Hand-over after the visit to the toy brand

The customer sells toys under its own name and has them made under contract. It wants a remote-control humanoid toy robot for children of four to six. Volume is 100,000 a year. We quote as a plastics toy factory.

What the child gets:
- The robot crosses the floor forwards and backwards and turns on the spot. Its legs should seem to step, and it must not fall over doing so. Speed between 0.1 and 0.3 m/s.
- It obeys the brand's own infrared handset (38 kHz carrier, supplied by them) and a wave of the hand in front of the chest. It repeats a stored route, plays music and has lit eyes.
- The child poses head and arms by hand, and they stay where they are put.

Limits:
- Standing straight with arms down, it must fit the brand's box insert: 300 mm high, 180 mm wide, 100 mm deep. Mass 450 g at most, without handset and lead.
- The head takes a push of 50 N straight down and a twist of 0.34 N m. Arms and legs will be pulled about; the customer gave no figure.
- 1.5 hours of play on a charge, at the 1.4 W that their play pattern averages with sound and lights. Recharging within 3 hours from the USB-C lead that they pack, at 5 V.
- Indoor use on hard floors, kept dry. EN 71 and EN IEC 62115 apply. If a child holds any moving part fast, that must not wreck the robot.

Cost: this sits in the middle of the toy shelf. Every piece has to earn its place, but a toy that breaks in its first week costs them the listing.

Our side: moulds should open straight, and side-moving cores are to be kept to a handful. Assembly is by hand at benches with screwdrivers and small presses. Nobody will adjust or tune anything on the line.

# The design

## What the brief comes down to

The push on the head plus the robot's own weight makes about 54 N, and at worst one foot takes all of it. For pulling I set my own cases: 20 N across a fist and 30 N spreading a foot sideways. The play pattern needs 1.4 W × 1.5 h = 2.1 Wh. "Seems to step" and "must not fall over" pull against each other, so the legs come first.

## Stepping without lifting a foot

A robot that really walks must bring its weight over one foot. With legs about 62 mm apart, 450 g has to be held 31 mm off centre: 4.4 N × 31 mm = 0.136 N m at a hip. A small toy motor behind a 50:1 train stalls at 0.124 N m. True walking would need larger motors, more of them, and control.

So the feet stay on the floor and roll. One motor in the body could drive both, but turning on the spot would then need a switching gear, and shafts would have to cross hips and knees. I put one motor in each foot. Together they glide, in alternate pulses they shuffle, and in opposite directions they turn the robot. In a shuffle the waiting foot doesn't stand but rolls on at about half speed. The motors' weight also lies low.

## Legs that follow the feet

Hips and knees are free hinges, 52 mm apart. A swing of ±10° moves each foot 52 × sin 10° = 9 mm to and fro. A foot fixed to the thigh would tilt with it and lift one end of its 47 mm wheelbase by 8 mm. A rod in each thigh, parallel to the line from hip to knee, keeps the sole level.

If both legs could swing forward together, the body would come 9 mm closer to the wheel axles, which lie only 14 mm behind the hips. A steel rocker bar across the pelvis therefore sends one leg back as the other goes forward. A 4 mm steel pin through curved slots in the thighs ends the swing and carries the rods' upper eyes.

The hip shaft is acetal, an I-section turning in two bearings of the pelvis. Where it enters the thigh it is 13.4 mm across, with a second moment of about 1,180 mm⁴. Spreading the foot gives 30 N × 139 mm = 4,170 N mm, and 4,170 × 6.7 / 1,180 = 24 MPa. Acetal yields at about 65 MPa and carries that. The ABS cheek at the knee is nearer its limit, at an estimated 31 MPa.

## The drive in the foot

Each foot has two 26 mm wheels with TPE tyres and an idle roller at the toe. A second roller, just clear of the floor, catches the heel. A 130-size motor turns at about 7,600 rpm on the cell. Four stages of 12:32 give 50.6:1, so the wheels turn at 150 rpm, or 0.20 m/s.

Three stages would need about 12:44. At module 0.5 such a gear has a tip radius of 11.4 mm. With clearance and a case wall it reaches 13.2 mm, but the axle is only 13 mm above the floor. The 32-tooth gear leaves the case's rim 2.8 mm clear.

Rated torque at the axle is 0.7 mN m × 50.6 × 0.7 = 0.025 N m. The wheels of one foot carry about 1.4 N, or 1.8 N with the leg swung forward, so even at a friction of 1 they skid at 0.023 N m. The motor is large enough.

A held wheel is the dangerous case. The last gear is therefore loose on the axle, and a spring holds it on six sloped dogs of a pressed-on disc. The spring gives 7.6 N as the dogs lift out: 7.6 × 4.8 mm × 1.35 = 49 N mm. This is twice the rated torque and well under the stall torque. The last tooth then sees 6 N.

Case, cover and gears are moulded acetal, so the steel axle runs in plain bores and the gears turn on fixed steel pins. The axle's bearings sit right beside the wheels. With 54 N on one foot and its leg swung forward, the wheels carry 48 N. If one takes it all, 2 mm from its shoulder, that is 96 N mm on a 2 mm end, 122 MPa in a drawn steel that yields at about 300.

## Shells split along one plane

At this volume the body is injection moulded. ABS takes tapping screws and keeps a good surface. Each section of a limb, the helmet and the torso are two halves with 2 mm walls and a 1 mm stepped lip at the seam. The seams run through the bearings of neck, shoulder swing, elbows, wrists and hips, so the moulds open straight. Only torso front, shoulder hub and hip shaft need side cores. The forearm halves are the same for both arms, which saves two moulds.

## Joints that a child turns

Neck, elbows and wrists are flanged pegs caught between two halves, with a greased O-ring for friction. The arm's swing needs more: an arm of about 30 g with its centre 50 mm out asks 0.015 N m. A ribbed wheel clicks over an acetal leaf in steps of 15°. The leaf presses with about 5 N at 7.5 mm on a 45° nose, which gives 0.037 N m before friction. An O-ring squeezed by 0.3 mm holds the sideways spread.

The shoulder hub is acetal. With the arm spread, 20 N on the fist acts about 105 mm from its ribbed stem: 2,100 N mm × 3 / 205 mm⁴ = 31 MPa.

Wires pass through the neck, so lugs stop it at ±45°. Two of them share the twist at 8.4 mm: 0.34 / (2 × 0.0084) = 20 N each, under 20 MPa at their roots, where ABS yields at about 40.

## One receiver for handset and hand

The 38 kHz receiver that the handset requires can also hear a hand, if two infrared emitters flank it and their echo comes back. Direct light from emitter to receiver would read as a hand. Each of the three therefore looks out through its own tube in an opaque block between board and chest.

## Cell, boards and leads

A 3.7 V, 600 mAh lithium polymer cell holds 2.2 Wh. It lies in a closed bay behind two screws. The main board carries controller, sound, charger and a fused bridge for each motor; two small boards serve the chest and the eyes. Motors, speaker, switches, socket, O-rings and screws are bought.

Motor leads run along a channel in the hip shaft, down behind the rod and into the shin. Cell, charge, speaker and light leads have plugs of different series, so they cannot be swapped. The two motor plugs are alike and rely on marking, which isn't in the model yet.

## Assembly and service

Drives, lower legs, legs, arms and head are closed first as units. The torso front lies open on the bench and takes boards, hip pin and rocker. Each leg slides in from the side: shaft into bearings, pin into rod, bar into thigh. Arms and head are laid in, the leads plugged, and the back put on. A collar in the back enters each hip shaft's neck and locks the leg. Six screws open the torso again. Legs and arms then come out, and boards and cell once their own screws are undone. There are 47 screws of one diameter in two lengths.

## Check against the brief

- Size: met, 270 × 160 × 85 mm in an insert of 300 × 180 × 100 mm.
- Mass: met, 405 g by estimate against 450 g.
- Speed of 0.1 to 0.3 m/s: met when gliding, from 0.14 m/s with 3 V at the motor and rated torque to 0.25 m/s with 4.2 V and no load. Met by the sum when shuffling on a full cell, but not shown on a low one, where the margin is only 5%. If the waiting foot stood, the body would move at half of this at best, 0.07 to 0.12 m/s. The controller therefore gives its motor 60% of the other's voltage: rated torque takes a fifth of the speed at 3 V, so half of the 80% that is left needs 40 + 20 = 60%. This makes (0.14 + 0.07) / 2 = 0.105 m/s on a low cell, and (0.25 + 0.15) / 2 = 0.20 m/s with 4.2 V and no load. The feet part only half as fast on a low cell as they would if one stood, so the steps show less; speed and look are to be tested. If the speed falls short, the waiting foot must get more than 60%.
- Push of 50 N and twist of 0.34 N m on the head: axle ends and neck lugs hold by the sums above; the rest of the load path is to be tested.
- Play time: 2.2 Wh against 2.1 Wh. This is thin and must be tested, also on an aged cell. One that has lost little more than 5% of its capacity already misses the 1.5 hours, so a larger cell, with a bay to fit, is needed before release.
- Recharging: 600 mAh at 0.3 A takes 2 hours plus the final taper; to be tested.
- Staying upright: the motors ramp up over 0.4 s, about 0.5 m/s². The robot should rock back at an estimated 1.4 m/s²; to be tested.
- Poses that hold: the swing is met by the sum above; the O-ring joints are to be tested.
- Look of stepping, turning on the spot, handset, hand wave, stored route, music and eyes: to be tested. Moves are timed, without encoders, so a repeated route drifts. How much the customer allows is still to be asked; less drift would take encoders.
- Moving parts held fast: a held wheel slips its clutch, a held leg makes the tyres skid or the clutch slip, and a jammed motor trips its fuse. The clutch's wear is to be tested.
- Pulled limbs, EN 71 and EN IEC 62115: to be tested. The knee cheeks and the 6.1 mm neck of the wrist peg are the places to watch: their stress, notches included, must be worked out first, and the sections thickened if it is too high.
- Cost: not costed; pieces, moulds and bench time must be added up before we quote.

I accept some play in the leg linkage, because moulded eyes without preload need no adjusting. The wheels stand only about 1 mm below the soles, so the robot is for hard floors and will stall on a rug.

design.py (build123d, millimetres) builds the pieces and their assembly, and ends with product, the parts list, where each made piece names the folder of its shop programs. Its other words: bodies: what moves as one, the first standing still; joins: how the copies of a body hold; joints: a tree, each at 0 in the pose drawn; stops: copies that meet at the end of a range; followers: pushed along until they touch; rolls: how it runs on the floor; cables: drawn only; order: each copy with the way it comes from, and how far; show: about six seconds of the product at work; along: threaded on before the wire is fixed; yearly: how many are made in a year; spec: the ratings, loads, sizes and flows of such a product. Part 1 of 3:

FILE: design.py
"""Remote-control humanoid toy robot: moulded shells, hand-posed head and arms, and a geared wheel drive in each foot."""

import math
from functools import cache
from itertools import accumulate

from build123d import *


# Shells are built as they lie in their moulds: the seam on XY, the skin toward +Z, Y upward.
SIDE_A, SIDE_B = 0, 1  # front and back; on the legs outer and inner
WALL = 2
DEEP = 34  # deeper than any shell
DRAFT, PIN_DRAFT = 0.7, 0.55  # degrees, on ribs and on slender pins and holes
LEAN = 2.5  # degrees, on the skin at the seam
RIDGE = 0.4  # how far a character line stands out
ARM_RIDGE, THIGH_RIDGE, SHIN_RIDGE, FOOT_RIDGE = 1.35, 0.72, 0.66, 0.48  # where it runs round the arch, 1 being the crest
ENGRAVE = 0.45  # depth of panel lines and shallow recesses
FINE_W, FINE_DEEP = 0.5, 0.25  # the fine lines on arms and thighs
LIP_IN, LIP_OUT, LIP_HIGH, LIP_PLAY = 1.05, 1.97, 1, 0.1  # the stepped seam
PLAY, GEAR_PLAY = 0.2, 0.15  # on the diameter of a moulded bearing, and of one in the gear train or the hip
LINK_PLAY, PIN_PLAY = 0.1, 0.05  # of an eye or a spigot, and of a steel pin that is pushed into its seat
LEAD_IN = 0.3
RIB = 1.2
WALL_ROOT, RIB_ROOT, BOSS_ROOT = 0.9, 0.65, 0.5  # radii of inside corners: at bulkheads, at thinner walls and ribs, and round bosses
TIGHT = 0.04  # on the diameter of a press fit; what it grips is knurled or shut in
GATE_ROOM = 0.6  # beside the mark of a gate
SHUT_OFF = 3  # degrees, on the edges of windows where the mould's halves meet
RING_CORD, RING_GROOVE_W, RING_GROOVE_DEEP = 1, 1.32, 0.7  # greased O-rings, squeezed by a fifth, hold neck, elbows and wrists

# Tapping screws
SCREW_D, SCREW_HEAD_D, SCREW_SHORT, SCREW_LONG = 2.2, 4.2, 6.5, 9.5
PILOT_D, CLEAR_D, WELL_D, BOSS_D, WELL_BOSS_D, WELL_FLOOR = 1.85, 2.4, 4.8, 4.2, 7.2, 1.6
BOARD_T, PIN_CHAMFER = 1.2, 0.3

# Head, from the helmet's centre
HEAD_Z, HELMET_R, HELMET_FLAT = 245, 25, -21.6
VISOR_R, VISOR_WALL, VISOR_SUNK = 18.4, 1.6, 0.2
FACE_IN, FACE_OUT, FACE_WINDOW = 11.5, 13, (27, 13)  # the wall behind the visor
EAR_R, EAR_FLANGE_R, EAR_SEAT, EAR_RIM = 9.7, 11, 19.6, 23.3
HELMET_SCREWS = [(-12, -14), (12, -14), (0, 18.5)]
VISOR_SCREWS = [(0, -11), (0, 11)]
VISOR_GATE_POCKET = (5, 3)  # in the wall behind the visor's rim
LIGHT_BOARD = [(15, -7.5), (15, 7.5), (5, 14.5), (-5, 14.5), (-15, 7.5), (-15, -7.5), (-5, -14.5), (5, -14.5)]
NECK_R, NECK_TOP, NECK_PEG_R, NECK_FLANGE_R, NECK_BORE_R = 12.5, 223.2, 8.5, 10.2, 6.5
NECK_TURN, NECK_LUG, NECK_STOP_X = 45, 2, 4.5

# Torso
TORSO_SCREWS = [(-18, 214.3), (18, 214.3), (-27, 178), (27, 178), (0, 149.5), (0, 140.5)]
WINDOW_Z, WINDOW_PITCH, WINDOW_DS, WINDOW_FRONT = 189, 10.2, (6.4, 7.8, 6.4), 28.9
WINDOW_SEAT, WINDOW_STRIP, RECEIVER_ROOM = 25.6, 8.6, (8.4, 6.2, 5.2)
LENS_D, LENS_FRONT = 4.4, 2.7
LENS_FLANGE_D, LENS_FLANGE_T, LENS_SEAT = 5.6, 0.8, -1
CHEST_BUTTON_Z, CHEST_BUTTON_W, CHEST_BUTTON_FRONT = 199, 6.4, 29.8
POWER_Z, POWER_D, POWER_FRONT, POWER_SEAT = 170.5, 10, 30.4, 23.6
BELT_T, BELT_BOSS_D, BELT_BOSS_FRONT = 1.7, 13.4, 28.9
BELT_UPPER = [(0, 175.8), (10, 174.7), (22, 170.6), (27, 168.2), (33, 165.2)]
BELT_LOWER = [(0, 165.8), (10, 165.2), (22, 161.8), (27, 159.9), (33, 157.6)]
CHEST_LINE_X, CHEST_LINE_Z, CHEST_LINE_W = 23.5, (158, 209), 0.4
COLLAR_SCOOP = [(-15.6, 219), (-12.5, 208.5), (-5, 204.6), (5, 204.6), (12.5, 208.5), (15.6, 219)]
SCOOP_END = (217, 15)  # height and depth at which the scoop's upper edge rises at 45 degrees
PELVIS_TAB = [(-5.6, 151.4), (-3.8, 141.7), (3.8, 141.7), (5.6, 151.4)]
PELVIS_LINE_Z, LINE_W = 149, 0.7
SENSOR_FACE, SENSOR_W, SENSOR_LOW, SENSOR_HIGH = 17.5, 28, 164, 210.5  # the board behind the chest
SENSOR_SCREWS = [(-10, 179), (10, 179), (-10, 201), (10, 201)]
MAIN_BACK, MAIN_W, MAIN_LOW, MAIN_HIGH = 12.5, 40, 156, 206  # the main board
MAIN_SCREWS = [(-17, 202), (17, 202), (-17, 160), (17, 160)]
SPEAKER_Z, SPEAKER_SEAT, GRILLE_W, GRILLE_PITCH, GRILLE = 194, 15.5, 1.9, 3.8, (15, 20, 22, 20, 15)
CELL_Z, BAY_W, BAY_H, BAY_WALL, BAY_MOUTH, BAY_DEPTH, BAY_EAR, BAY_CORNER = 185, 31.4, 44, 1.3, 2.6, 6.3, 1.5, 1
BAY_SCREWS = [(-20, 186), (20, 186)]
CHARGE_Z, CHARGE_MOUTH, CHARGE_BODY, CHARGE_SEAT, CHARGE_LONG = 167, (9, 3.3), (11, 6), 17.5, 5  # USB-C socket

# Arms
SHOULDER_X, SHOULDER_Z = 41, 203
BULKHEAD_X, BULKHEAD_T, ARMPIT_Z = 28.4, 1.8, 191
ARM_HOLE = [(29.4, 12.5, 12.5, 12), (33, 14, 13, 15.6), (48, 31, 14.5, 30)]  # at x: half its depth, its reach above and below the axis
ARM_HOLE_TIP, ARM_HOLE_PEAK = 0.06, 0.2  # the share of the arch that runs straight to the seam on each side, and how far it rises there
HUB_FLANGE_R, HUB_JOURNAL_R, HUB_SQUARE, HUB_END = 10.5, 4.5, 5, 23
TONGUE_R, TONGUE_T, STEM_H, TONGUE_WEB = 10.2, 6, 17, 3.6
STEM_POCKETS, STEM_POCKET_W = (-5.2, 0, 5.2), 2
SPREAD_RING, SPREAD_SQUEEZE = (8, 1.5), 0.3  # the O-ring on the tongue's web that holds the arm out
DETENT_R, DETENT_ROOT, DETENT_RIBS, DETENT_W = 7.5, 6.9, 24, 4.8
LEAF_T, LEAF_W, LEAF_FREE, LEAF_FOOT, LEAF_DROP, LEAF_PRELOAD, LEAF_TIGHT = 1.6, 4.6, 13, 7, 8.6, 0.35, 0.09
ARM_SCREW = (50, 185)
CUFF_LINE = [(43, 176.5), (52, 176), (62, 176.5)]
FOREARM_LINE = [(0, -8), (6, -8.8), (10.4, -11.8), (12.4, -19), (12.4, -27), (10.8, -32)]  # on both sides, so that both arms share a mould
ELBOW, ELBOW_TILT, FOREARM_LONG = (56.6, 170), 14, 35.6
ELBOW_NECK_R, ELBOW_PEG_R, ELBOW_FLANGE_R, ELBOW_SEAT = 10, 6.5, 8.5, 3
FOREARM_SCREWS = [(0, -11), (0, -23.5)]
WRIST_PEG_R, WRIST_FLANGE_R = 3.75, 5
FIST_SCREW = (5, -8.5)
THUMB_ROOT, THUMB_TIP, THUMB_W = (1.8, -7.8), (-10, -6.6), 6.4
FINGER, FINGER_W, FINGER_PITCH = [(4, -18.3), (-0.3, -19.5), (-9.8, -15.4), (-10, -9)], 5.6, 4.7

# Legs; in their shells X runs from front to back
THIGH_X, SHIN_X, HIP_Z, KNEE_Z, HIP_SWING = 30, 31, 139, 87, 10
HIP_D, HIP_KEY_D, HIP_NECK_D, HIP_COLLAR_R, HIP_SOCKET_D, HIP_SOCKET_DEEP = 15, 13.4, 12.6, 9.3, 16.6, (3.5, 5.8)
HIP_CHANNEL, HIP_WEB, HIP_KEY_Y = 8, 2.4, 4.6  # the hip shaft's I-section, and the key that enters its rear channel
HIP_RIB_X, HIP_NECK_X, HIP_WALL_X, HIP_COLLAR_X, HIP_SEAT_X, HIP_END_X = 5.3, (7.4, 9.1), 15, 19.4, 19.7, 37
ROD_X, ROD_Y, ROD_DROP, ROD_T, ROD_W, ROD_FLANGE, ROD_EYE_D, ROD_BOSS = 29, -13, 4, 6, 5.6, 1.7, 7.4, 3
HIP_PIN_D, ROD_PIN_D, ROD_PIN_LONG, ROD_PIN_X, LINK_CHAMFER = 4, 3, 18, 30, 0.6
ROCKER_Z, ROCKER_D, ROCKER_LONG, ROCKER_REACH, ROCKER_COLLAR = 127, 4, 45, HIP_SEAT_X, (5.4, 1.2)
SLEEVE_H, SLEEVE_W, SLEEVE_LONG, SLEEVE_PIN_D, SLEEVE_PIN_H = 6.6, 7.4, 7.6, 5, 1.8
THIGH_LINES = ([(-21.5, 124), (-23.6, 114), (-24.3, 101), (-23.8, 92.5), (-28.4, 97)], [(-22.5, 121), (-25, 113), (-25.4, 102), (-24.6, 93)])
KNEE_D, KNEE_FACE, KNEE_PIVOT_D, KNEE_JOINT = 20, (17.4, 19.4), 7.2, 7
KNEE_DISH_D, KNEE_BORES = 13.5, (7.5, 7.75)
KNEE_ROOM, KNEE_ARCH_Z, SHIN_HEAD = (14, 14.9), 85.4, (12.7, 15.6)
PANEL_PEG, PANEL_PEG_D, PANEL_RIBS = (-1.5, 121), 3, (132.5, 127, 121.5)
ANKLE, ANKLE_R, ANKLE_FACE, ANKLE_DISH_R, ANKLE_DISH = (2, 30.5), 11.3, (30, 25), 9.3, 1
INSTEP_Z, INSTEP_W = (30.3, 35.5), 18
SHIN_SCREWS = [(-21.4, 51), (-42.8, 14.5), (22, 43)]
SOLE_Z, SOLE_FROM, SOLE_TO, SOLE_W, WHEEL_WINDOW = 1, -22, 21.5, 15.2, 20.8  # the plate under each drive
ROLLER, ROLLER_W, PIN_D, ROLLER_PIN_LONG = (-33, 7), 12, 2, 20
HEEL, HEEL_R, HEEL_W = (28, 4.6), 4.3, 8  # this roller stays 0.3 off the floor until the robot leans back by 1.2 degrees

# Foot drive: X from front to back, Y upward, Z across the foot from its middle
DRIVE_X, AXLE_Y, WHEEL_R, WHEEL_W, WHEEL_IN, RIM_R, TREAD_RIBS = 33, 14, 13, 4, 15.8, 10.5, 24
RIM_RIDGE, RIM_NOTCHES, RIM_NOTCH_W, TYRE_STRETCH, WHEEL_TIGHT = 0.5, 4, 3, 0.4, 0.03
WHEEL_ROOM = 0.6  # beside and round the fitted tyre
WHEEL_GATE = (5.7, 0, WHEEL_W / 2 - GATE_ROOM)
AXLE_D, AXLE_LONG, AXLE_END_D, AXLE_SEAT_D, AXLE_COLLAR = 2.5, 39.5, 2, 3, (4.6, 0.8)
AXLE_GEAR_W, CLUTCH_R, CLUTCH_T, CLUTCH_HUB, CLUTCH_GAP = 2.7, 6.4, 1.4, (5, 4.5), 0.05
DOGS, DOG_AT, DOG_LONG, DOG_W, DOG_HIGH, DOG_FLANK, DOG_FRICTION = 6, 4.8, 1.8, 1.4, 0.5, 45, 0.15  # greased
SPRING_D, SPRING_WIRE, SPRING_COILS, SPRING_FREE = 4.4, 0.5, 4, 8.6
MODULE, SHIFT, BACKLASH, PINION_TEETH, GEAR_TEETH = 0.5, 0.25, 0.08, 12, 32
TRAIN_ANGLES = (175, 170, 93, 39)  # from the axle to each next shaft, the motor's last
GEAR_W, GEAR_STEP, GEAR_HUB_D, CLUSTER_LONG, GEAR_PIN_LONG, GEAR_PIN_FLOOR = 1.7, 1.95, 4.4, 5.45, 10.5, 0.8  # each stage lies one step further from the cover
GEAR_FACE, WEB_SUNK, WEB_DS, DISC_WEB = 0.12, 0.3, (8.2, 12.6), 1.6
MOTOR_FACE, CASE_T, CASE_ROOM, COVER_T, CASE_R, CASE_RIM = -4.7, 1.6, 8, 1.2, 10.2, 1.3
COVER_LIP, MOTOR_SLEEVE, MOTOR_RIB_H = 1.2, 11, 6
TAB_Y, TAB_W, TAB_Z, TAB_DEEP = -10, 5, 2.1, 2.9  # the tab of the gear case that carries the sole
CASE_SCREWS, CASE_LUGS, LUG_D, SPIGOT_D = [(9.6, 28.6), (-17.3, 9.6)], [(-22.5, 19), (13.8, 36.4)], 5.4, 2.5
MOTOR_D, MOTOR_FLATS, MOTOR_BODY, MOTOR_CAP, MOTOR_TABS, MOTOR_TAB_X = 20.1, 15.1, 25, 5, 3, 6.6  # size 130
MOTOR_BOSS_D, MOTOR_BOSS_H, MOTOR_SHAFT_D, MOTOR_SHAFT_L = 6.1, 1.6, 2, 9

# Other bought parts
CELL_T, CELL_W, CELL_LONG, CELL_PAD = 5, 30, 41.5, 0.5
SPEAKER_D, SPEAKER_H, SPEAKER_RIM, SPEAKER_RIM_H, SPEAKER_TRAY, SPEAKER_FLOOR, SPEAKER_CUP, SPEAKER_VENT = 28, 5, 2, 0.6, 2.6, 22, 13.5, 2.2
SWITCH_W, SWITCH_BODY, SWITCH_H, SWITCH_TRAVEL, BUTTON_FREE = 6, 3.5, 5, 0.25, 0.3
CLAMP_W, CLAMP_BASE, CLAMP_ON_MOTOR, CLAMP_ON_LIGHT, CLAMP_ON_BAY = 6, 1.4, 15.5, 2.5, (9.5, 167)
WIRE_D, CELL_WIRE_D, LOOP_Z = 0.9, 1.1, 150  # 28 and 24 AWG; the slack of the back's leads lies in the pelvis
PAD_PITCH, SENSOR_PADS_Z, LIGHT_PADS_Y = 3.6, 208, -3.5  # where leads are soldered
SERIES = {  # pitch, thickness, length beyond the pins, height of the socket, height with the plug
    "PH": (2, 4.5, 3.9, 6, 8), "EH": (2.5, 3.8, 5, 6, 8.1), "ZH": (1.5, 3.5, 3, 4.5, 5.6), "PicoBlade": (1.25, 3.2, 3, 4.2, 5.7), "GH": (1.25, 4.25, 4.5, 4.2, 7.3)}
PLUGS = {  # across the main board, height, ways, series; the plugs of cell, charge lead, speaker and light fit no other socket
    "left motor": (-8.5, 159.5, 2, "PH"), "right motor": (8.5, 159.5, 2, "PH"), "cell": (15, 176, 2, "EH"), "charge": (15, 168, 2, "ZH"),
    "speaker": (-15, 176, 2, "PicoBlade"), "light": (15, 194, 2, "GH"), "sensor": (0, 202.3, 6, "PH")}

# Skins. A row: station, from, to, crest, depth of side A, depth of side B, fullness toward "from" and "to" (2 an ellipse, 4 nearly square).
HALF_CHEST = [  # along X, from the middle out
    (0, 177, 220.8, 194, 29.4, 22.5, 4, 2.2),
    (12, 177, 221, 194, 28.6, 22, 4, 2.2),
    (22, 173, 222, 195, 26.6, 20, 3.8, 2.2),
    (28, 167.8, 223, 196, 22.8, 17.5, 3.2, 2.3),
    (32, 167.2, 223.6, 198, 19.5, 15.5, 2.8, 2.4),
    (34.3, 171, 224, 201, 17.7, 14.5, 2.5, 2.4),
    (35.5, 181, 224.1, 205, 17, 14, 2.3, 2.4),
    (37, 196, 224.3, 210, 16.2, 13.5, 2.2, 2.4),
    (41, 206, 224.2, 214.5, 13.8, 11.5, 2.2, 2.4),
    (44.5, 211.5, 222.8, 217, 10, 8.5, 2.2, 2.3),
    (46.4, 215, 220.8, 218, 4.5, 4, 2, 2),
]
CHEST = [(-r[0], *r[1:]) for r in HALF_CHEST[:0:-1]] + HALF_CHEST
WAIST = [
    (151.9, -26.5, 26.5, 0, 22.3, 19.4, 2.5, 2.5),
    (153.5, -28.6, 28.6, 0, 24.6, 21, 2.5, 2.5),
    (156.3, -29.4, 29.4, 0, 25.8, 21.8, 2.5, 2.5),
    (159.5, -28, 28, 0, 25.7, 20.8, 2.5, 2.5),
    (162, -27.5, 27.5, 0, 25.5, 20, 2.6, 2.6),
    (170, -28.3, 28.3, 0, 26.4, 20.3, 2.6, 2.6),
    (179, -29, 29, 0, 27, 20.6, 2.6, 2.6),
    (184, -27, 27, 0, 26, 19.8, 2.6, 2.6),
    (190, -23, 23, 0, 23, 17, 2.6, 2.6),
]
PELVIS = [
    (120.6, -4, 4, 0, 4, 3.5, 2, 2),
    (122.3, -8.2, 8.2, 0, 11, 8, 2.4, 2.4),
    (126, -12.6, 12.6, 0, 16.5, 12, 3.2, 3.2),
    (132, -16.7, 16.7, 0, 21, 15.5, 4.6, 4.6),
    (141, -18.4, 18.4, 0, 23.6, 17.5, 4.8, 4.8),
    (149, -19, 19, 0, 24.2, 18.3, 4.4, 4.4),
    (154, -19.4, 19.4, 0, 23.2, 18, 3.8, 3.8),
    (160, -18, 18, 0, 20, 15, 3, 3),
]
UPPER_ARM = [
    (169.6, 43.5, 66.5, 55, 11, 11, 2.3, 2.3),
    (171, 41.7, 68.2, 55, 12.5, 12.5, 2.3, 2.3),
    (174, 40.8, 68.6, 54.5, 13, 13, 2.3, 2.3),
    (180, 38.8, 65.2, 52, 12.4, 12.4, 2.3, 2.3),
    (192, 34.8, 57.8, 46, 11.2, 11.2, 2.3, 2.3),
    (203, 31.3, 51.1, 41, 9.8, 9.8, 2.2, 2.2),
    (208, 32.5, 49.2, 41, 8.6, 8.6, 2.2, 2.2),
    (211.4, 36, 46, 41, 6, 6, 2.1, 2.1),
    (212.7, 39, 43, 41, 3, 3, 2, 2),
]
FOREARM = [  # from the elbow, along its axis
    (-FOREARM_LONG, -9, 9, 0, 8.8, 8.8, 2.2, 2.2),
    (-34.2, -12.8, 12.8, 0, 12.2, 12.2, 2.3, 2.3),
    (-30, -15, 15, 0, 14, 14, 2.4, 2.4),
    (-21, -15.5, 15.5, 0, 14.5, 14.5, 2.4, 2.4),
    (-12, -14.5, 14.5, 0, 13.7, 13.7, 2.3, 2.3),
    (-7, -12.8, 12.8, 0, 12.4, 12.4, 2.1, 2.1),
    (-3.7, -10.5, 10.5, 0, 10.4, 10.4, 2, 2),
    (-2, -8, 8, 0, 8, 8, 2, 2),
]
PALM = [  # from the wrist
    (-21.3, 2, 7, 4.5, 6.5, 6.5, 3, 3),
    (-19, 0.8, 9.5, 5, 9.6, 9.6, 3.5, 3.5),
    (-14, 0.3, 11, 5, 10.4, 10.4, 4, 3.5),
    (-9, -2.6, 12, 4, 10.7, 10.7, 4, 3.5),
    (-4.5, -5, 12, 3, 10.4, 10.4, 4, 3.5),
    (-1.7, -5.2, 11.4, 3, 9.5, 9.5, 3.5, 3.5),
    (-0.3, -4.5, 10, 3, 7.6, 7.6, 3, 3),
]
THIGH = [
    (70.5, -13, -2, -7, 15.3, 16.5, 3, 3),
    (73, -20, 2, -7, 16.5, 18, 3, 3),
    (78, -23, 4, -7, 16.7, 18.4, 3, 3),
    (85, -25, 4.5, -8, 16.1, 18.4, 2.7, 2.8),
    (92.5, -29.3, 6, -9, 15.4, 18.3, 2.3, 2.6),
    (100, -30.4, 8.5, -9, 15.2, 18.4, 2.2, 2.5),
    (111, -30.4, 11, -8, 15.2, 18.6, 2.2, 2.5),
    (119, -29, 12, -6, 15, 18.4, 2.2, 2.5),
    (126, -27, 12.3, -5, 14.4, 15.3, 2.2, 2.6),
    (133, -24, 12.3, -3, 13.2, 11.9, 2.3, 2.8),
    (142, -19, 11.5, -2, 10.8, 10.7, 2.4, 2.8),
    (147.5, -13.5, 9.5, -1.5, 7.5, 10, 2.5, 2.6),
    (150, -6, 4, -1, 2.8, 7.5, 2.2, 2.2),
]
THIGH_INNER = [  # the inner side is fuller in front, and has its own crest, depth and fullness
    (*row[:3], crest, row[4], *rest) for row, (crest, *rest) in zip(THIGH, [
        (-7, 16.5, 3, 3), (-8, 18, 3, 3), (-10, 18.4, 3.2, 2.7), (-12, 18.4, 3, 2.4), (-14.5, 18.9, 2.8, 2.3), (-14.5, 19.9, 2.7, 2.2), (-14, 20.4, 2.7, 2.2),
        (-13, 19.6, 2.7, 2.2), (-11.5, 15.3, 2.9, 2.1), (-11.5, 11.9, 3.4, 2.2), (-8, 10.7, 3.8, 2.8), (-5, 10, 3.5, 2.6), (-2, 7.5, 2.6, 2.2)])
]
HIP_PANEL = [
    (115, -4, 2, -1, 14, 14, 3, 3),
    (117.8, -7.5, 4, -2, 16.3, 16.3, 4, 4),
    (123, -11, 5.5, -2, 16.9, 16.9, 5, 5),
    (133, -11.5, 6, -2, 15.9, 15.9, 5, 5),
    (141, -11, 6, -2, 14, 14, 5, 5),
    (145, -10, 5, -2, 11.6, 11.6, 4, 4),
    (147.3, -7, 2.5, -2, 7, 7, 3, 3),
]
SHIN = [
    (15, -11, 15, 2, 23, 19.5, 2.6, 2.6),
    (19.5, -18.5, 22, 3, 27.4, 23.7, 2.7, 3),
    (28, -25.8, 27.6, 3, 27.6, 24, 2.7, 3.4),
    (34, -26.5, 29, 2, 26.7, 23.4, 2.7, 3.1),
    (39, -26.6, 29, 2, 25.6, 22.7, 2.7, 2.8),
    (50, -26.6, 26.8, 1, 22.8, 21, 2.5, 2.8),
    (62, -25.7, 22.6, 0, 19, 18.8, 2.4, 2.9),
    (66, -25, 21, 0, 15.9, 17.1, 2.4, 3),
    (70, -24.1, 19.3, 0, 12.8, 15.6, 2.4, 3.1),
    (78, -22.5, 15.8, 0, 12.5, 15.4, 2.3, 3.1),
    (85, -20.5, 12, 0, 12.4, 15.3, 2.2, 3),
    (91, -17.5, 8.5, -1, 11.8, 14.6, 2.2, 2.8),
    (95, -11, 4, -2, 9.5, 12, 2.2, 2.4),
]
FOOT = [
    (1, -43, 32, -6, 24.8, 21.5, 3.2, 3.8),
    (3.5, -45.8, 35, -3, 27.3, 24.2, 3.4, 3.9),
    (11, -48.4, 36.6, 0, 29.3, 26.5, 3.9, 3.8),
    (21.5, -46, 34.8, 12, 26.7, 22.9, 3.7, 3.6),
    (26, -42, 32.4, 13, 25.2, 21.4, 3, 3.2),
    (29, -35, 28.4, 10, 21, 17.6, 2.7, 2.8),
    (30.4, -23, 21, 2, 14, 12.5, 2.5, 2.6),
]


# ---------------------------------------------------------------- skins and moulded features

def handles(values, steps):
    """Bezier handles of the curve that passes through the values and never overshoots them, four for each step."""
    rates = [(b - a) / h for a, b, h in zip(values, values[1:], steps)]
    inner = [3 * (g + h) / ((g + 2 * h) / p + (2 * g + h) / q) if p * q > 1e-12 else 0 for p, q, g, h in zip(rates, rates[1:], steps, steps[1:])]
    slopes = [(3 * rates[0] - inner[0]) / 2, *inner, (3 * rates[-1] - inner[-1]) / 2]
    return [(a, a + p * h / 3, b - q * h / 3, b) for a, b, p, q, h in zip(values, values[1:], slopes, slopes[1:], steps)]


def row_steps(rows):
    return [math.hypot(b[0] - a[0], max(abs(b[i] - a[i]) for i in (1, 2, 4, 5))) for a, b in zip(rows, rows[1:])]


def inset_rows(rows, inset):
    """The rows of the surface that lies so far under the skin."""
    steps, way, first, last = row_steps(rows), math.copysign(1, inset), rows[0][0], rows[-1][0]
    spans = zip(*[handles(column, steps) for column in zip(*rows)])
    fine = [[a * (1 - t) ** 3 + 3 * t * (1 - t) * (b * (1 - t) + c * t) + d * t ** 3 for a, b, c, d in span] for span in spans for t in (k / 60 for k in range(61))]
    out = []
    for row in rows:
        at = row[0] + inset * (first + last - 2 * row[0]) / (last - first)
        ball = [(r, math.sqrt(max(inset ** 2 - (r[0] - at) ** 2, 0))) for r in fine if abs(r[0] - at) <= abs(inset) + 1e-6]
        low, high, a, b = (sign * max(sign * r[i] + reach for r, reach in ball) for i, sign in ((1, way), (2, -way), (4, -way), (5, -way)))
        crest = low + (high - low) * (row[3] - row[1]) / (row[2] - row[1])
        out.append([at, min(low, crest - 0.5), max(high, crest + 0.5), crest, max(a, 0.8), max(b, 0.8), *row[6:]])
    return out


def section(row, side, ridge):
    """Bezier points (across, depth) of an arch that stands on the seam; a character line breaks it where ridge, from 0 to 2, says."""
    crest, depth, arcs = row[3], row[4 + side], []
    for foot, fullness in ((row[1], row[6]), (row[2], row[7])):
        k = (8 * 2 ** (-1 / fullness) - 4) / 3
        lean = math.copysign(min(math.tan(math.radians(LEAN)) * k * depth, abs(crest - foot) / 3), crest - foot)
        arcs.append([Vector(foot, 0), Vector(foot + lean, k * depth), Vector(crest + k * (foot + lean - crest), depth), Vector(crest, depth)])
    arcs[1].reverse()
    if ridge:
        levels, t = [arcs[int(ridge)]], ridge % 1
        for _ in range(3):
            levels.append([a + (b - a) * t for a, b in zip(levels[-1], levels[-1][1:])])
        levels[3][0] += Vector(0, 0, RIDGE).cross((levels[2][1] - levels[2][0]).normalized())
        arcs[int(ridge):int(ridge) + 1] = [level[0] for level in levels], [level[-1] for level in levels[::-1]]
    return [arcs[0][0], *[p for arc in arcs for p in arc[1:]]]


def hull(rows, side, inset=0, ridge=0, along="Y"):
    """One side of a skin as a solid, lofted smoothly through the arches of its rows."""
    first, last, steps, net = rows[0][0], rows[-1][0], row_steps(rows), []
    for row in inset_rows(rows, inset) if inset else rows:
        tilt = math.tan(math.radians(1)) * (first + last - 2 * row[0]) / (last - first)  # draft on the flat ends
        net.append([(p.X, row[0] + tilt * p.Y, p.Y) if along == "Y" else (row[0] + tilt * p.Y, p.X, p.Y) for p in section(row, side, ridge)])
    rails = [[list(zip(*span)) for span in zip(*[handles(axis, steps) for axis in zip(*points)])] for points in zip(*net)]
    faces = [Face.make_bezier_surface([rail[k] for rail in rails[i:i + 4]]) for i in range(0, len(rails) - 1, 3) for k in range(len(steps))]
    ends = [Edge.make_line(points[0], points[-1]) for points in (net[0], net[-1])]
    faces += [Face(Wire([end, *[Edge.make_bezier(*points[i:i + 4]) for i in range(0, len(points) - 1, 3)]])) for end, points in zip(ends, (net[0], net[-1]))]
    faces.append(Face(Wire([*ends, *[Edge.make_bezier(*span) for span in rails[0] + rails[-1]]])))
    return Solid(Shell(faces))


def cone(at, d, z0, z1, draft=DRAFT):
    """A round boss or hole, d across at z0, that widens by its draft toward z1."""
    plane, long = Plane((*at, z0), x_dir=(0.6, 0.8, 0), z_dir=(0, 0, z1 - z0)), abs(z1 - z0)
    if not draft:
        return Solid.make_cylinder(d / 2, long, plane)
    return Solid.make_cone(d / 2, d / 2 + long * math.tan(math.radians(draft)), long, plane)


def prism(corners, z0, z1, draft=DRAFT):
    """A rib or pocket with these corners at z0, that widens by its draft toward z1."""
    points = [Vector(*at) for at in corners]
    sides = [(b - a).normalized() for a, b in zip(points, points[1:] + points[:1])]
    grow = abs(z1 - z0) * math.tan(math.radians(draft)) * math.copysign(1, sum(a.cross(b).Z for a, b in zip(sides[-1:] + sides, sides)))
    far = [p + (a + b).cross(Vector(0, 0, grow)) / (1 + a.dot(b)) for p, a, b in zip(points, sides[-1:] + sides, sides)]
    near, far = ([p + (0, 0, z) for p in ring] for ring, z in ((points, z0), (far, z1)))
    walls = [(near[k - 1], near[k], far[k], far[k - 1]) for k in range(len(near))]
    return Solid(Shell([Face(Wire.make_polygon(ring)) for ring in (near, far, *walls)]))


def lead_in(at, d, mouth, toward, size=LEAD_IN):
    """The chamfer at the mouth of a hole that runs toward that height."""
    way = math.copysign(1, toward - mouth)
    return cone(at, d - 0.4, mouth + way * (size + 0.2), mouth - way * 0.05, 45)


def pin_hole(at, d, mouth, floor, size=LEAD_IN):
    return cone(at, d, mouth, floor, 0) + lead_in(at, d, mouth, floor, size)


def spigot(at, d, tip, root, size=2 * LEAD_IN):
    """A peg with a chamfered tip."""
    shoulder = tip + math.copysign(size, root - tip)
    return cone(at, d - 2 * size, tip, shoulder, 45) + cone(at, d, shoulder, root, 0)


def fine_line(points, rows, side, ridge=0):
    """A groove that follows a skin."""
    with BuildPart() as groove:
        with BuildSketch(Plane.XY.offset(1)):
            with BuildLine():
                FilletPolyline(*points, radius=1)
                offset(amount=FINE_W / 2)
            make_face()
        extrude(amount=DEEP)
        add(hull(rows, side, FINE_DEEP, ridge), mode=Mode.SUBTRACT)
    return groove.part


def square(x0, x1, y0, y1):
    return [(x0, y0), (x1, y0), (x1, y1), (x0, y1)]


def turned(profile, at=(0, 0), tilt=0, arc=180):
    """A profile (radius, height) turned about an axis that lies in the seam, tilted from Y."""
    with BuildPart() as half:
        with BuildSketch():
            Polygon((0, profile[0][1]), *profile, (0, profile[-1][1]), align=None)
        revolve(axis=Axis((0, 0, 0), (0, -1, 0)), revolution_arc=arc)
    return half.part.moved(Location(at, tilt))


def bore(profile, at=(0, 0), tilt=0):
    return turned(profile, at, tilt, 360)


def ring_groove(peg, at):
    """The stretch of a peg's profile, from below, in which its O-ring lies."""
    root, half = peg - RING_GROOVE_DEEP, RING_GROOVE_W / 2
    return [(peg, at - half - 0.06), (root, at - half), (root, at + half), (peg, at + half + 0.06)]


def both_sides(shape):
    return [shape, shape.mirror(Plane.YZ)]


def seam(skin, side, inset):
    """The outline of a skin in the seam's plane, so far in from its outside."""
    faces = [Face(face.outer_wire()) for body in skin(side, inset) for face in body.faces().filter_by(Plane.XY).filter_by_position(Axis.Z, -0.01, 0.01)]
    return Sketch() + [face if face.normal_at().Z > 0 else -face for face in faces]


def seam_step(skin, side, gaps=()):
    """The tongue on side A, or the rebate that takes it in side B; both stop at the gaps (x0, x1, y0, y1)."""
    outer, inner, short = (LIP_IN, LIP_OUT, 0.4) if side == SIDE_A else (LIP_IN - LIP_PLAY, WALL + 0.4, 0)
    ring = seam(skin, side, outer) - seam(skin, side, inner)
    for x0, x1, y0, y1 in gaps:
        ring -= Face(Wire.make_polygon(square(x0 - short, x1 + short, y0 - short, y1 + short)))
    if side == SIDE_A:
        return [Solid.extrude(face, (0, 0, -LIP_HIGH)) for face in ring.faces()], Mode.ADD
    return [Solid.extrude(face.moved(Pos(0, 0, -1)), (0, 0, 1 + LIP_HIGH + 2 * LIP_PLAY)) for face in ring.faces()], Mode.SUBTRACT


def pilot(at, z0, z1):
    """The hole that a screw cuts its thread in, from its mouth at z0."""
    return cone(at, PILOT_D, z0, z1, -PIN_DRAFT)


def boss(at, z0=0):
    """A screw boss, cored to the wall, but no deeper than nine diameters of the hole."""
    return cone(at, BOSS_D, z0, DEEP, PIN_DRAFT) - pilot(at, z0, z0 + 9 * PILOT_D)


def gusset(at, low, high, z0):
    """An upright rib that braces a post, from so far below its middle to so far above."""
    return prism(square(at[0] - RIB / 2, at[0] + RIB / 2, at[1] - low, at[1] + high), z0, DEEP)


def screw_bosses(places, side):
    return [cone(at, WELL_BOSS_D, 0, DEEP) if side == SIDE_B else boss(at) for at in places]


def well(at, z0=0):
    """The well that a screw's head goes down, with the hole through its floor."""
    return cone(at, WELL_D, z0 + WELL_FLOOR, DEEP) + cone(at, CLEAR_D, z0, z0 + WELL_FLOOR, 0)


def footed(wall, z, radius):
    """A wall or post that stands at height z, with a fillet round its foot."""
    floor = prism(square(-2 * DEEP, 2 * DEEP, -2 * DEEP, 2 * DEEP), z, z - math.copysign(1, wall.center().Z - z), 0)
    with BuildPart() as foot:
        add(floor)
        add(wall)
        fillet(foot.edges(Select.LAST).filter_by_position(Axis.Z, z - 0.01, z + 0.01), radius)
        add(floor, mode=Mode.SUBTRACT)
    return foot.part


def mirrored(shape):
    with BuildPart() as other_hand:
        mirror(shape, about=Plane.YZ)
    return other_hand.part


# ---------------------------------------------------------------- head

@cache
def helmet_skin(side, inset):
    flat = HELMET_FLAT + inset
    ball = Solid.make_sphere(HELMET_R - inset, Plane.XY.rotated((0, 0, -80)), angle1=0)
    return [ball - bore([(NECK_PEG_R, flat - 6), (NECK_R + 2, flat - 6), (NECK_R + 2, flat + 0.5), (0.1, flat - 0.2)])]


def helmet_openings():
    """The hollow of the neck, and the grooved seats of the ear discs."""
    ear = [(EAR_R - 2, EAR_SEAT - 3), (EAR_R - 2, EAR_SEAT - 0.15), (EAR_FLANGE_R + GATE_ROOM, EAR_SEAT - 0.05), (EAR_FLANGE_R + GATE_ROOM, EAR_SEAT + 1.25),
           (EAR_R + 0.1, EAR_SEAT + 1.3), (EAR_R + 0.1, HELMET_R + 1)]
    return [bore([(NECK_BORE_R, HELMET_FLAT - 8), (NECK_BORE_R, HELMET_FLAT + 4)]), *both_sides(bore(ear, tilt=-90))]


def helmet_half(side):
    under = NECK_TOP - WALL - 0.25 - HEAD_Z
    with BuildPart() as half:
        add(helmet_skin(side, 0))
        add(both_sides(turned([(13.5, 20), (12.6, 22.1), (EAR_R + 0.6, EAR_RIM), (1, EAR_RIM + 0.4)], tilt=-90)))  # rings round the ears
        add(turned([(1, under - 1.9), (NECK_FLANGE_R, under - 1.5), (NECK_FLANGE_R, under - 0.1), (NECK_PEG_R, under),
                    *ring_groove(NECK_PEG_R, NECK_TOP - WALL / 2 - HEAD_Z), (NECK_PEG_R, HELMET_FLAT + 1)]))
        for x in (-1, 1):  # lugs that end the neck's turn
            add(prism(square(x * (NECK_BORE_R - 0.5), x * (NECK_FLANGE_R - 0.2), under - 4, under - 1), 0, NECK_LUG, 0))
        with BuildPart(mode=Mode.SUBTRACT):
            add(helmet_skin(side, WALL))
            add(both_sides(prism(square(EAR_SEAT - 1.4, HELMET_R + 2, -HELMET_R, HELMET_R), 0, DEEP)), mode=Mode.SUBTRACT)
            add(screw_bosses(HELMET_SCREWS, side), mode=Mode.SUBTRACT)
            if side == SIDE_A:
                add(cone((0, 0), 2 * HELMET_R, FACE_IN, DEEP, 0), mode=Mode.SUBTRACT)
        lip, mode = seam_step(helmet_skin, side)
        add(lip, mode=mode)
        add(helmet_openings(), mode=Mode.SUBTRACT)
    return half.part


def visor_recess():
    return cone((0, 0), 2 * VISOR_R + PLAY, FACE_OUT, DEEP, 1.5)


def make_helmet_front():
    with BuildPart() as front:
        add(helmet_half(SIDE_A))
        add(visor_recess(), mode=Mode.SUBTRACT)
        with BuildSketch(Plane.XY.offset(FACE_IN)):
            RectangleRounded(*FACE_WINDOW, 2)
            with Locations(*VISOR_SCREWS):
                Circle(CLEAR_D / 2)
        extrude(amount=FACE_OUT - FACE_IN, mode=Mode.SUBTRACT)
        wide, long = VISOR_GATE_POCKET
        pockets = GridLocations(0, 2 * VISOR_R - long, 1, 2).local_locations  # for the mark of the visor's gate, whichever way up the visor goes in
        for z, grow, mode in ((FACE_IN, RIB, Mode.ADD), (FACE_OUT, 0, Mode.SUBTRACT)):  # the wall steps back under each
            with BuildSketch(Plane.XY.offset(z)):
                with Locations(pockets):
                    SlotOverall(wide + 2 * grow, long + grow)
            extrude(amount=-GATE_ROOM, mode=mode)
    return front.part


def make_helmet_back():
    with BuildPart() as back:
        add(helmet_half(SIDE_B))
        add([well(at) for at in HELMET_SCREWS], mode=Mode.SUBTRACT)
    return back.part


def make_visor():
    ball = HELMET_R - VISOR_SUNK
    with BuildPart() as visor:
        Sphere(ball)
        add(cone((0, 0), 2 * VISOR_R, FACE_OUT, DEEP, -1), mode=Mode.INTERSECT)
        with BuildPart(mode=Mode.SUBTRACT):
            Sphere(ball - VISOR_WALL)
            add(cone((0, 0), 2 * (VISOR_R - VISOR_WALL), FACE_OUT, DEEP, -1), mode=Mode.INTERSECT)
            add([boss(at, FACE_OUT) for at in VISOR_SCREWS], mode=Mode.SUBTRACT)
    return visor.part


def make_ear_disc():
    rim, crown, flange, wall = EAR_RIM - EAR_SEAT, HELMET_R - EAR_SEAT, 1.2, 1.5
    with BuildPart() as ear:
        with BuildSketch(Plane.XZ):
            with BuildLine():
                Polyline((0, crown - wall), (EAR_R - wall - 0.1, rim - wall + 0.3), (EAR_R - wall, 0), (EAR_FLANGE_R, 0), (EAR_FLANGE_R, flange), (EAR_R, flange), (EAR_R - 0.05, rim))
                TangentArc((0, crown), (EAR_R - 0.05, rim), tangent=(1, 0))
                Line((0, crown), (0, crown - wall))
            make_face()
        revolve()
    return ear.part


# ---------------------------------------------------------------- torso

@cache
def torso_skin(side, inset):
    collar = turned([(NECK_R - inset, NECK_TOP - 11), (NECK_R - inset, NECK_TOP - 0.2 - inset), (1, NECK_TOP + 0.3 - inset)])
    return [hull(CHEST, side, inset, along="X"), hull(WAIST, side, inset), hull(PELVIS, side, inset), collar]


def shut_off(opening, x=2 * DEEP, y=HEAD_Z):
    """An opening in the torso's seam that ends outside the skin, at x or y, on a slope: there the mould's halves meet."""
    return opening & prism(square(-x, x, 0, y), -2, DEEP, -1 - SHUT_OFF)


@cache
def arm_hole():
    """The room of the shoulder: an arch under the yoke that flares to front and back, and runs out in the armpit.
    Its crown is faintly pointed, so that the mould's halves meet on a slope at the yoke's tip."""
    with BuildPart() as hole:
        for x, deep, high, low in ARM_HOLE:
            arch = Edge.make_bezier((deep, 0), (deep, 4 * high / 3), (-deep, 4 * high / 3), (-deep, 0))
            rise, fall = arch.trim(0, 0.5 - ARM_HOLE_TIP), arch.trim(0.5 + ARM_HOLE_TIP, 1)
            with BuildSketch(Plane(origin=(x, SHOULDER_Z, 0), x_dir=(0, 0, -1), z_dir=(1, 0, 0))):
                with BuildLine():
                    add([rise, fall])
                    Polyline(rise @ 1, (0, high + ARM_HOLE_PEAK), fall @ 0)
                    Bezier((-deep, 0), (-deep, -4 * low / 3), (deep, -4 * low / 3), (deep, 0))
                make_face()
        loft(ruled=True)
    return shut_off(hole.part, x=ARM_HOLE[-1][0] - 0.1)


def torso_openings(side):
    """Bores and slots that the seam cuts in half. The legs slide in along the front's hip bearings; a collar of the back then enters each shaft's neck."""
    journal, (start, end), slot = (HIP_D + GEAR_PLAY) / 2, HIP_NECK_X, ROCKER_D / 2 + 0.3
    collar = [(journal, start + 0.08), (HIP_NECK_D / 2 + PLAY, start + 0.15), (HIP_NECK_D / 2 + PLAY, end - 0.15), (journal, end - 0.08)] if side == SIDE_B else []
    pairs = [
        arm_hole(), bore([(HUB_JOURNAL_R + PLAY / 2, BULKHEAD_X - 3), (HUB_JOURNAL_R + PLAY / 2, BULKHEAD_X + 0.6)], (0, SHOULDER_Z), -90),
        shut_off(bore([(1, HIP_RIB_X - 0.9), (journal, HIP_RIB_X - 0.6), *collar, (journal, HIP_COLLAR_X + 2)], (0, HIP_Z), -90), x=HIP_COLLAR_X + 1),
        prism(square(6.5, 17, ROCKER_Z - slot, ROCKER_Z + slot), slot + 1.8, -2, SHUT_OFF),
    ]
    neck = shut_off(bore([(NECK_PEG_R + PLAY / 2, NECK_TOP - 3), (NECK_PEG_R + PLAY / 2, NECK_TOP + 2)]), y=NECK_TOP + 1)
    pivot, reach = (SLEEVE_PIN_D + GEAR_PLAY) / 2, SLEEVE_H / 2 + SLEEVE_PIN_H
    pivots = bore([(1, ROCKER_Z - reach - 0.25), (pivot, ROCKER_Z - reach - 0.15), (pivot, ROCKER_Z + reach + 0.8)])
    return [neck, pivots, *[half for pair in pairs for half in both_sides(pair)]]


def hip_frame(side):
    """The inner bearings of both hips and the roof of the rocker's channel, as one U."""
    roof, end = ROCKER_Z + SLEEVE_H / 2 + 0.15, (HIP_NECK_X[0] - 0.2, HIP_NECK_X[1] - 0.3)[side]
    half = [(HIP_RIB_X - RIB, roof), (end, HIP_Z - 9.2), (end, HIP_Z + 9.2), (HIP_RIB_X, HIP_Z + 9.2), (HIP_RIB_X, roof + SLEEVE_PIN_H)]
    with BuildPart() as frame:
        add(prism(half + [(-x, y) for x, y in half[::-1]], 0, DEEP, PIN_DRAFT))
        fillet(frame.edges().filter_by_position(Axis.Z, 1, DEEP - 1).filter_by_position(Axis.Y, roof + 1, HIP_Z), RIB)
    return frame.part


def torso_ribs(side):
    """Shoulder bulkheads, two bearings for each hip, the rocker's channel, the neck's stop and the screws' bosses, each with the radius at its root."""
    inner, stop_low = BULKHEAD_X - BULKHEAD_T, NECK_TOP - WALL - 4.6
    bulkhead = prism([(inner, 227), (inner, ARMPIT_Z - 0.8), (36.7, ARMPIT_Z - 10.9), (38, ARMPIT_Z - 9.6), (BULKHEAD_X, ARMPIT_Z), (BULKHEAD_X, 227)], 0, DEEP, 0.6)
    stops = [prism(square(-4.2, 4.2, 118, ROCKER_Z - SLEEVE_H / 2 - 0.15), 0, DEEP),
             prism(square(-NECK_STOP_X, NECK_STOP_X, stop_low, stop_low + 2), NECK_STOP_X + NECK_LUG / math.sin(math.radians(NECK_TURN)), DEEP)]
    bosses = screw_bosses(TORSO_SCREWS, side)
    return [(both_sides(bulkhead), WALL_ROOT), ([hip_frame(side)], BOSS_ROOT), (both_sides(prism(square(HIP_WALL_X, 22, HIP_Z - 9, HIP_Z + 10), 0, DEEP)), WALL_ROOT),
            (bosses[:4], BOSS_ROOT), (bosses[4:], (BOSS_ROOT, 0)[side]), (stops, 0)]  # in the back's pelvis the bosses stand close to the waist and the hip frame


def is_root(edge):
    """Of the edges that a rib leaves in the torso's hollow, those on the wall: not the level ones of its top, and none in a pilot hole."""
    at = edge @ 0.5
    return edge.bounding_box().size.Z > 0.001 and all(math.dist((at.X, at.Y), screw) > PILOT_D for screw in TORSO_SCREWS + SENSOR_SCREWS + MAIN_SCREWS + BAY_SCREWS)


def belt(inset):
    """The raised band across the front of the waist, or what lies so far under its skin."""
    upper, lower = ([(-x, y) for x, y in edge[:0:-1]] + edge for edge in (BELT_UPPER, BELT_LOWER))
    with BuildPart() as band:
        for z, narrower in ((-1, inset), (DEEP, inset + 0.45)):
            with BuildSketch(Plane.XY.offset(z)):
                with BuildLine():
                    top = Spline(*[(x, y - narrower) for x, y in upper])
                    bottom = Spline(*[(x, y + narrower) for x, y in lower])
                    Line(top @ 0, bottom @ 0)
                    Line(top @ 1, bottom @ 1)
                make_face()
        loft(ruled=True)
        add(hull(WAIST, SIDE_A, inset - BELT_T), mode=Mode.INTERSECT)
    return band.part


def belt_hollow():
    """Keeps the wall even behind the belt."""
    return belt(WALL) & prism(square(1 - CHEST_LINE_X, CHEST_LINE_X - 1, 150, 190), DEEP, NECK_R)


def torso_half(side, ribs):
    with BuildPart() as half:
        add(torso_skin(side, 0))
        if side == SIDE_A:
            add([belt(0), cone((0, POWER_Z), BELT_BOSS_D, BELT_BOSS_FRONT, POWER_SEAT, 12)])
        add(both_sides(turned([(HIP_COLLAR_R, HIP_WALL_X - 2), (HIP_COLLAR_R, HIP_COLLAR_X - 0.1), (1, HIP_COLLAR_X + 0.2)], (0, HIP_Z), -90)))
        with BuildPart(mode=Mode.SUBTRACT) as hollow:
            add(torso_skin(side, WALL))
            if side == SIDE_A:
                add(belt_hollow())
            for shapes, root in torso_ribs(side) + ribs:
                add(shapes, mode=Mode.SUBTRACT)
                if root:
                    fillet(hollow.edges(Select.NEW).filter_by(is_root), root)
        lip, mode = seam_step(torso_skin, side)
        add(lip, mode=mode)
        for opening in torso_openings(side):
            add(opening, mode=Mode.SUBTRACT)
    return half.part


def hip_pin_cores():
    """The side cores that form the holes of the pin across the pelvis."""
    return both_sides(Solid.make_cylinder((HIP_PIN_D + LINK_PLAY) / 2, 90, Plane((HIP_RIB_X - 0.6, HIP_Z - ROD_DROP, -ROD_Y), z_dir=(1, 0, 0))))


LEAF_X, LEAF_TOP = BULKHEAD_X - BULKHEAD_T - 0.4 - DETENT_W / 2, SHOULDER_Z - LEAF_DROP
LEAF_NOSE = LEAF_DROP - DETENT_ROOT + LEAF_PRELOAD
WINDOWS = [((k * WINDOW_PITCH, WINDOW_Z), d) for k, d in zip((-1, 0, 1), WINDOW_DS)]

def make_torso_front():
    x0, x1 = LEAF_X - LEAF_W / 2, LEAF_X + LEAF_W / 2
    leaf_socket = prism(square(x0 - 1.2, x1 + 1.5, LEAF_TOP - LEAF_T - 1.3, LEAF_TOP + 1.3), LEAF_FREE, DEEP)
    leaf_slot = prism(square(x0 - 0.12, x1 + 0.12, LEAF_TOP - LEAF_T + LEAF_TIGHT / 2, LEAF_TOP - LEAF_TIGHT / 2), LEAF_FREE, LEAF_FREE + LEAF_FOOT, -DRAFT)
    with BuildPart() as seats:  # flat seats for the sensor bezel and the buttons' flanges
        with BuildSketch(Plane.XY.offset(WINDOW_SEAT)):
            with Locations((0, WINDOW_Z)):
                SlotCenterToCenter(2 * WINDOW_PITCH, WINDOW_STRIP + 0.6)
            with Locations((0, CHEST_BUTTON_Z - 1)):
                Rectangle(CHEST_BUTTON_W + 3, CHEST_BUTTON_W + 5)
        extrude(amount=DEEP - WINDOW_SEAT)
        add(cone((0, POWER_Z), POWER_D + 3.4, POWER_SEAT, DEEP))
    posts = [*[boss(at, SENSOR_FACE) for at in SENSOR_SCREWS], *[boss(at, MAIN_BACK) for at in MAIN_SCREWS]]
    with BuildPart() as front:
        add(torso_half(SIDE_A, [(both_sides(leaf_socket), RIB_ROOT), (posts, BOSS_ROOT), (seats.solids(), 0)]))
        add(both_sides(leaf_slot), mode=Mode.SUBTRACT)
        with BuildPart(mode=Mode.SUBTRACT):  # the scoop under the collar and the recess of the windows
            with BuildSketch(Plane.XY.offset(NECK_R + 2)):
                Polygon(*COLLAR_SCOOP, align=None)
                with Locations((0, WINDOW_Z)):
                    SlotCenterToCenter(2 * WINDOW_PITCH + 1, 9.6)
            extrude(amount=DEEP)
            split(bisect_by=Plane((0, *SCOOP_END), z_dir=(0, -1, 1)))
            add(hull(CHEST, SIDE_A, ENGRAVE, along="X"), mode=Mode.SUBTRACT)
        with BuildPart(mode=Mode.SUBTRACT):  # panel lines of the pelvis
            with BuildSketch(Plane.XY.offset(NECK_R)):
                with Locations((0, PELVIS_LINE_Z)):
                    Rectangle(32, LINE_W)
                Polygon(*PELVIS_TAB, align=None)
                Polygon(*[(x - math.copysign(LINE_W, x), y + LINE_W) for x, y in PELVIS_TAB], align=None, mode=Mode.SUBTRACT)
            extrude(amount=DEEP)
            add(hull(PELVIS, SIDE_A, ENGRAVE), mode=Mode.SUBTRACT)
        with BuildPart(mode=Mode.SUBTRACT):  # the fine lines down chest and belt
            add(both_sides(prism(square(CHEST_LINE_X - CHEST_LINE_W / 2, CHEST_LINE_X + CHEST_LINE_W / 2, *CHEST_LINE_Z), NECK_R, DEEP, 0)))
            for under in (hull(CHEST, SIDE_A, ENGRAVE / 2, along="X"), hull(WAIST, SIDE_A, ENGRAVE / 2), belt(ENGRAVE / 2)):
                add(under, mode=Mode.SUBTRACT)
        with BuildSketch(Plane.XY.offset(WINDOW_SEAT)):  # the bed of the sensor bezel
            with Locations((0, WINDOW_Z)):
                SlotCenterToCenter(2 * WINDOW_PITCH, WINDOW_STRIP + PLAY)
        extrude(amount=-WALL, mode=Mode.SUBTRACT)
        with BuildSketch(Plane.XY.offset(WINDOW_SEAT - 1)):
            for at, d in WINDOWS:
                with Locations(at):
                    Circle((d + PLAY) / 2)
            with Locations((0, CHEST_BUTTON_Z)):
                RectangleRounded(CHEST_BUTTON_W + 0.4, CHEST_BUTTON_W + 0.4, 1.2)
        extrude(amount=DEEP, taper=-DRAFT, mode=Mode.SUBTRACT)
        add(cone((0, POWER_Z), POWER_D + 0.4, POWER_SEAT - 1, DEEP), mode=Mode.SUBTRACT)
        add(hip_pin_cores(), mode=Mode.SUBTRACT)
    return front.part


def make_torso_back():
    """Speaker seat and slots, charge socket, screw wells, and the ribs that keep the leaves in their sockets."""
    centre, (wide, high) = (0, SPEAKER_Z), CHARGE_BODY
    seat = (cone(centre, SPEAKER_D + 2.8, SPEAKER_SEAT - 1.5, DEEP) - cone(centre, SPEAKER_D + 0.3, SPEAKER_SEAT - 1.5, SPEAKER_SEAT, 0)
            - cone(centre, SPEAKER_D - 2.4, SPEAKER_SEAT, DEEP, -1))
    pocket = (prism(square(-wide / 2 - 1.3, wide / 2 + 1.3, CHARGE_Z - high / 2 - 1.3, CHARGE_Z + high / 2 + 1.3), CHARGE_SEAT - 2.5, DEEP)
              - prism(square(-wide / 2 - 0.1, wide / 2 + 0.1, CHARGE_Z - high / 2 - 0.1, CHARGE_Z + high / 2 + 0.1), CHARGE_SEAT, CHARGE_SEAT - 3))
    leaf_stop = prism(square(LEAF_X - 1, BULKHEAD_X - 1, LEAF_TOP - 1.4, LEAF_TOP - 0.1), LEAF_NOSE + 0.3, DEEP)
    with BuildPart() as back:
        add(torso_half(SIDE_B, [(both_sides(leaf_stop), RIB_ROOT), ([seat], BOSS_ROOT), ([pocket], BOSS_ROOT), ([boss(at, BAY_MOUTH + BAY_EAR) for at in BAY_SCREWS], BOSS_ROOT)]))
        add([well(at) for at in TORSO_SCREWS], mode=Mode.SUBTRACT)
        with BuildSketch(Plane.XY.offset(SPEAKER_SEAT)):
            for k, long in enumerate(GRILLE):
                with Locations((0, SPEAKER_Z + (k - len(GRILLE) // 2) * GRILLE_PITCH)):
                    SlotOverall(long, GRILLE_W)
            with Locations((0, CHARGE_Z)):
                SlotOverall(*[size + PLAY for size in CHARGE_MOUTH])  # USB-C
        extrude(amount=DEEP, mode=Mode.SUBTRACT)
    return back.part


def make_sensor_bezel():
    """Opaque block between board and chest: the receiver and each emitter look out through a tube of their own."""
    band, high, foot = 1.2, WINDOW_FRONT - WINDOW_SEAT, SENSOR_FACE + PIN_PLAY - WINDOW_SEAT
    wide, tall, deep = RECEIVER_ROOM
    with BuildPart() as bezel:
        with BuildSketch():
            SlotCenterToCenter(2 * WINDOW_PITCH, WINDOW_STRIP)
        extrude(amount=-band)
        extrude(bezel.faces().sort_by(Axis.Z)[0], amount=-band - foot, taper=DRAFT)
        add(prism(square(-wide / 2, wide / 2, -tall / 2, tall / 2), foot + deep, foot), mode=Mode.SUBTRACT)
        for (x, _), d in WINDOWS:
            rim = high - abs(x) / 20
            add(cone((x, 0), d, 0, rim, -1))
            add([cone((x, 0), LENS_FLANGE_D + LINK_PLAY, LENS_SEAT, foot), cone((x, 0), LENS_D + LINK_PLAY, LENS_SEAT, rim),
                 lead_in((x, 0), LENS_D + LINK_PLAY, rim, 0, (d - LENS_D) / 2 - 0.8)], mode=Mode.SUBTRACT)
    return bezel.part


def make_sensor_window():
    """A dark dome that passes infrared, one for each tube of the bezel; its flange keeps it from coming out."""
    r, wall, rim, back = LENS_D / 2, 0.9, LENS_FRONT - 0.8, LENS_SEAT - LENS_FLANGE_T
    with BuildPart() as window:
        with BuildSketch(Plane.XZ):
            with BuildLine():
                Polyline((0, LENS_FRONT), (0, LENS_FRONT - wall), (r - wall - 0.1, rim - 0.4), (r - wall, back), (LENS_FLANGE_D / 2, back), (LENS_FLANGE_D / 2, LENS_SEAT),
                         (r, LENS_SEAT), (r - 0.05, rim))
                TangentArc((0, LENS_FRONT), (r - 0.05, rim), tangent=(1, 0))
            make_face()
        revolve()
    return window.part


STEM_END = SENSOR_FACE + SWITCH_H + BUTTON_FREE  # clear of the switch, whatever the mouldings scatter


def make_chest_button():
    high = CHEST_BUTTON_FRONT - WINDOW_SEAT
    with BuildPart() as button:
        with BuildSketch():
            RectangleRounded(CHEST_BUTTON_W, CHEST_BUTTON_W, 1)
        extrude(amount=high, taper=DRAFT)
        fillet(button.faces().sort_by(Axis.Z)[-1].edges(), 0.6)
        with BuildSketch():
            Rectangle(CHEST_BUTTON_W + 2, CHEST_BUTTON_W + 2)
        extrude(amount=-1)
        add(cone((0, 0), 4.2, -1, high - 1.4, -1), mode=Mode.SUBTRACT)
        add(cone((0, 0), 1.8, STEM_END - WINDOW_SEAT, high - 1))  # the stem that presses the switch
    return button.part


def make_power_button():
    high = POWER_FRONT - POWER_SEAT
    with BuildPart() as button:
        add(cone((0, 0), POWER_D, 0, high, -DRAFT))
        fillet(button.faces().sort_by(Axis.Z)[-1].edges(), 1.4)
        add(cone((0, 0), POWER_D + 2.6, 0, -1.2, 0))
        add(cone((0, 0), POWER_D - 2.6, -1.2, high - 1.6, -1), mode=Mode.SUBTRACT)
        add(cone((0, 0), 2.2, STEM_END - POWER_SEAT, high - 1))  # the stem that presses the switch
    return button.part


def bay_outline():
    with BuildSketch() as outline:
        RectangleRounded(BAY_W + 2 * BAY_WALL, BAY_H + 2 * BAY_WALL, BAY_CORNER + BAY_WALL)
    return outline.sketch


def bay_ears():
    with BuildSketch() as ears:
        with Locations((0, BAY_SCREWS[0][1] - CELL_Z)):
            SlotCenterToCenter(2 * BAY_SCREWS[1][0], 6.4)
        with Locations(*[(x, y - CELL_Z) for x, y in BAY_SCREWS]):
            Circle(CLEAR_D / 2, mode=Mode.SUBTRACT)
    return ears.sketch


def bay_notch():
    """The way out for the cell's leads."""
    return prism(square(-3, 3, -BAY_H / 2 - BAY_WALL - 0.3, 1 - BAY_H / 2), BAY_DEPTH - 1.5, -1, SHUT_OFF)


def make_cell_bay():
    """The tray of the cell."""
    floor, speaker = BAY_DEPTH + BAY_WALL, (0, SPEAKER_Z - CELL_Z)
    rim = SPEAKER_SEAT - SPEAKER_RIM_H - 0.5 - BAY_MOUTH
    ring = cone(speaker, SPEAKER_D - 0.2, rim, floor, 1) - cone(speaker, SPEAKER_D - 2.6, rim, floor, -1)
    with BuildPart() as bay:
        extrude(bay_outline(), amount=floor, taper=1)
        fillet(bay.faces().sort_by(Axis.Z)[-1].edges(), RIB_ROOT + BAY_WALL)
        add(cone(speaker, SPEAKER_D + 3 * BOSS_ROOT, floor, floor - RIB_ROOT - BAY_WALL, 1))  # carries the ring over the rounded edge
        with BuildPart():
            add(footed(ring, floor, BOSS_ROOT))
            add(prism(square(-4, 4, speaker[1] - SPEAKER_D, speaker[1]), floor - 1, rim + 1, 1), mode=Mode.SUBTRACT)  # way out for the speaker's leads
        extrude(bay_outline(), amount=rim + 1, taper=1, mode=Mode.INTERSECT)
        extrude(bay_ears(), amount=BAY_EAR)
        fillet(bay.edges(Select.NEW).filter_by_position(Axis.Z, 0.1, floor), RIB_ROOT)
        with BuildPart(mode=Mode.SUBTRACT) as room:
            with BuildSketch():
                RectangleRounded(BAY_W, BAY_H, BAY_CORNER)
            extrude(amount=BAY_DEPTH, taper=1)
            fillet(room.faces().sort_by(Axis.Z)[-1].edges(), RIB_ROOT)
        add(bay_notch(), mode=Mode.SUBTRACT)
        add(footed(cone((0, CHARGE_Z - CELL_Z), 2.6, CHARGE_SEAT - CHARGE_LONG - BAY_MOUTH, floor, 1), floor, BOSS_ROOT))
    return bay.part


def make_bay_cover():
    with BuildPart() as cover:
        extrude(bay_outline() + bay_ears(), amount=BAY_WALL)
    return cover.part


# ---------------------------------------------------------------- arms

HUB_FLANGE_X = BULKHEAD_X + 0.3
HUB_SEAT_X = BULKHEAD_X - BULKHEAD_T - 0.3
RING_FACE = TONGUE_WEB / 2 + SPREAD_RING[1] - SPREAD_SQUEEZE
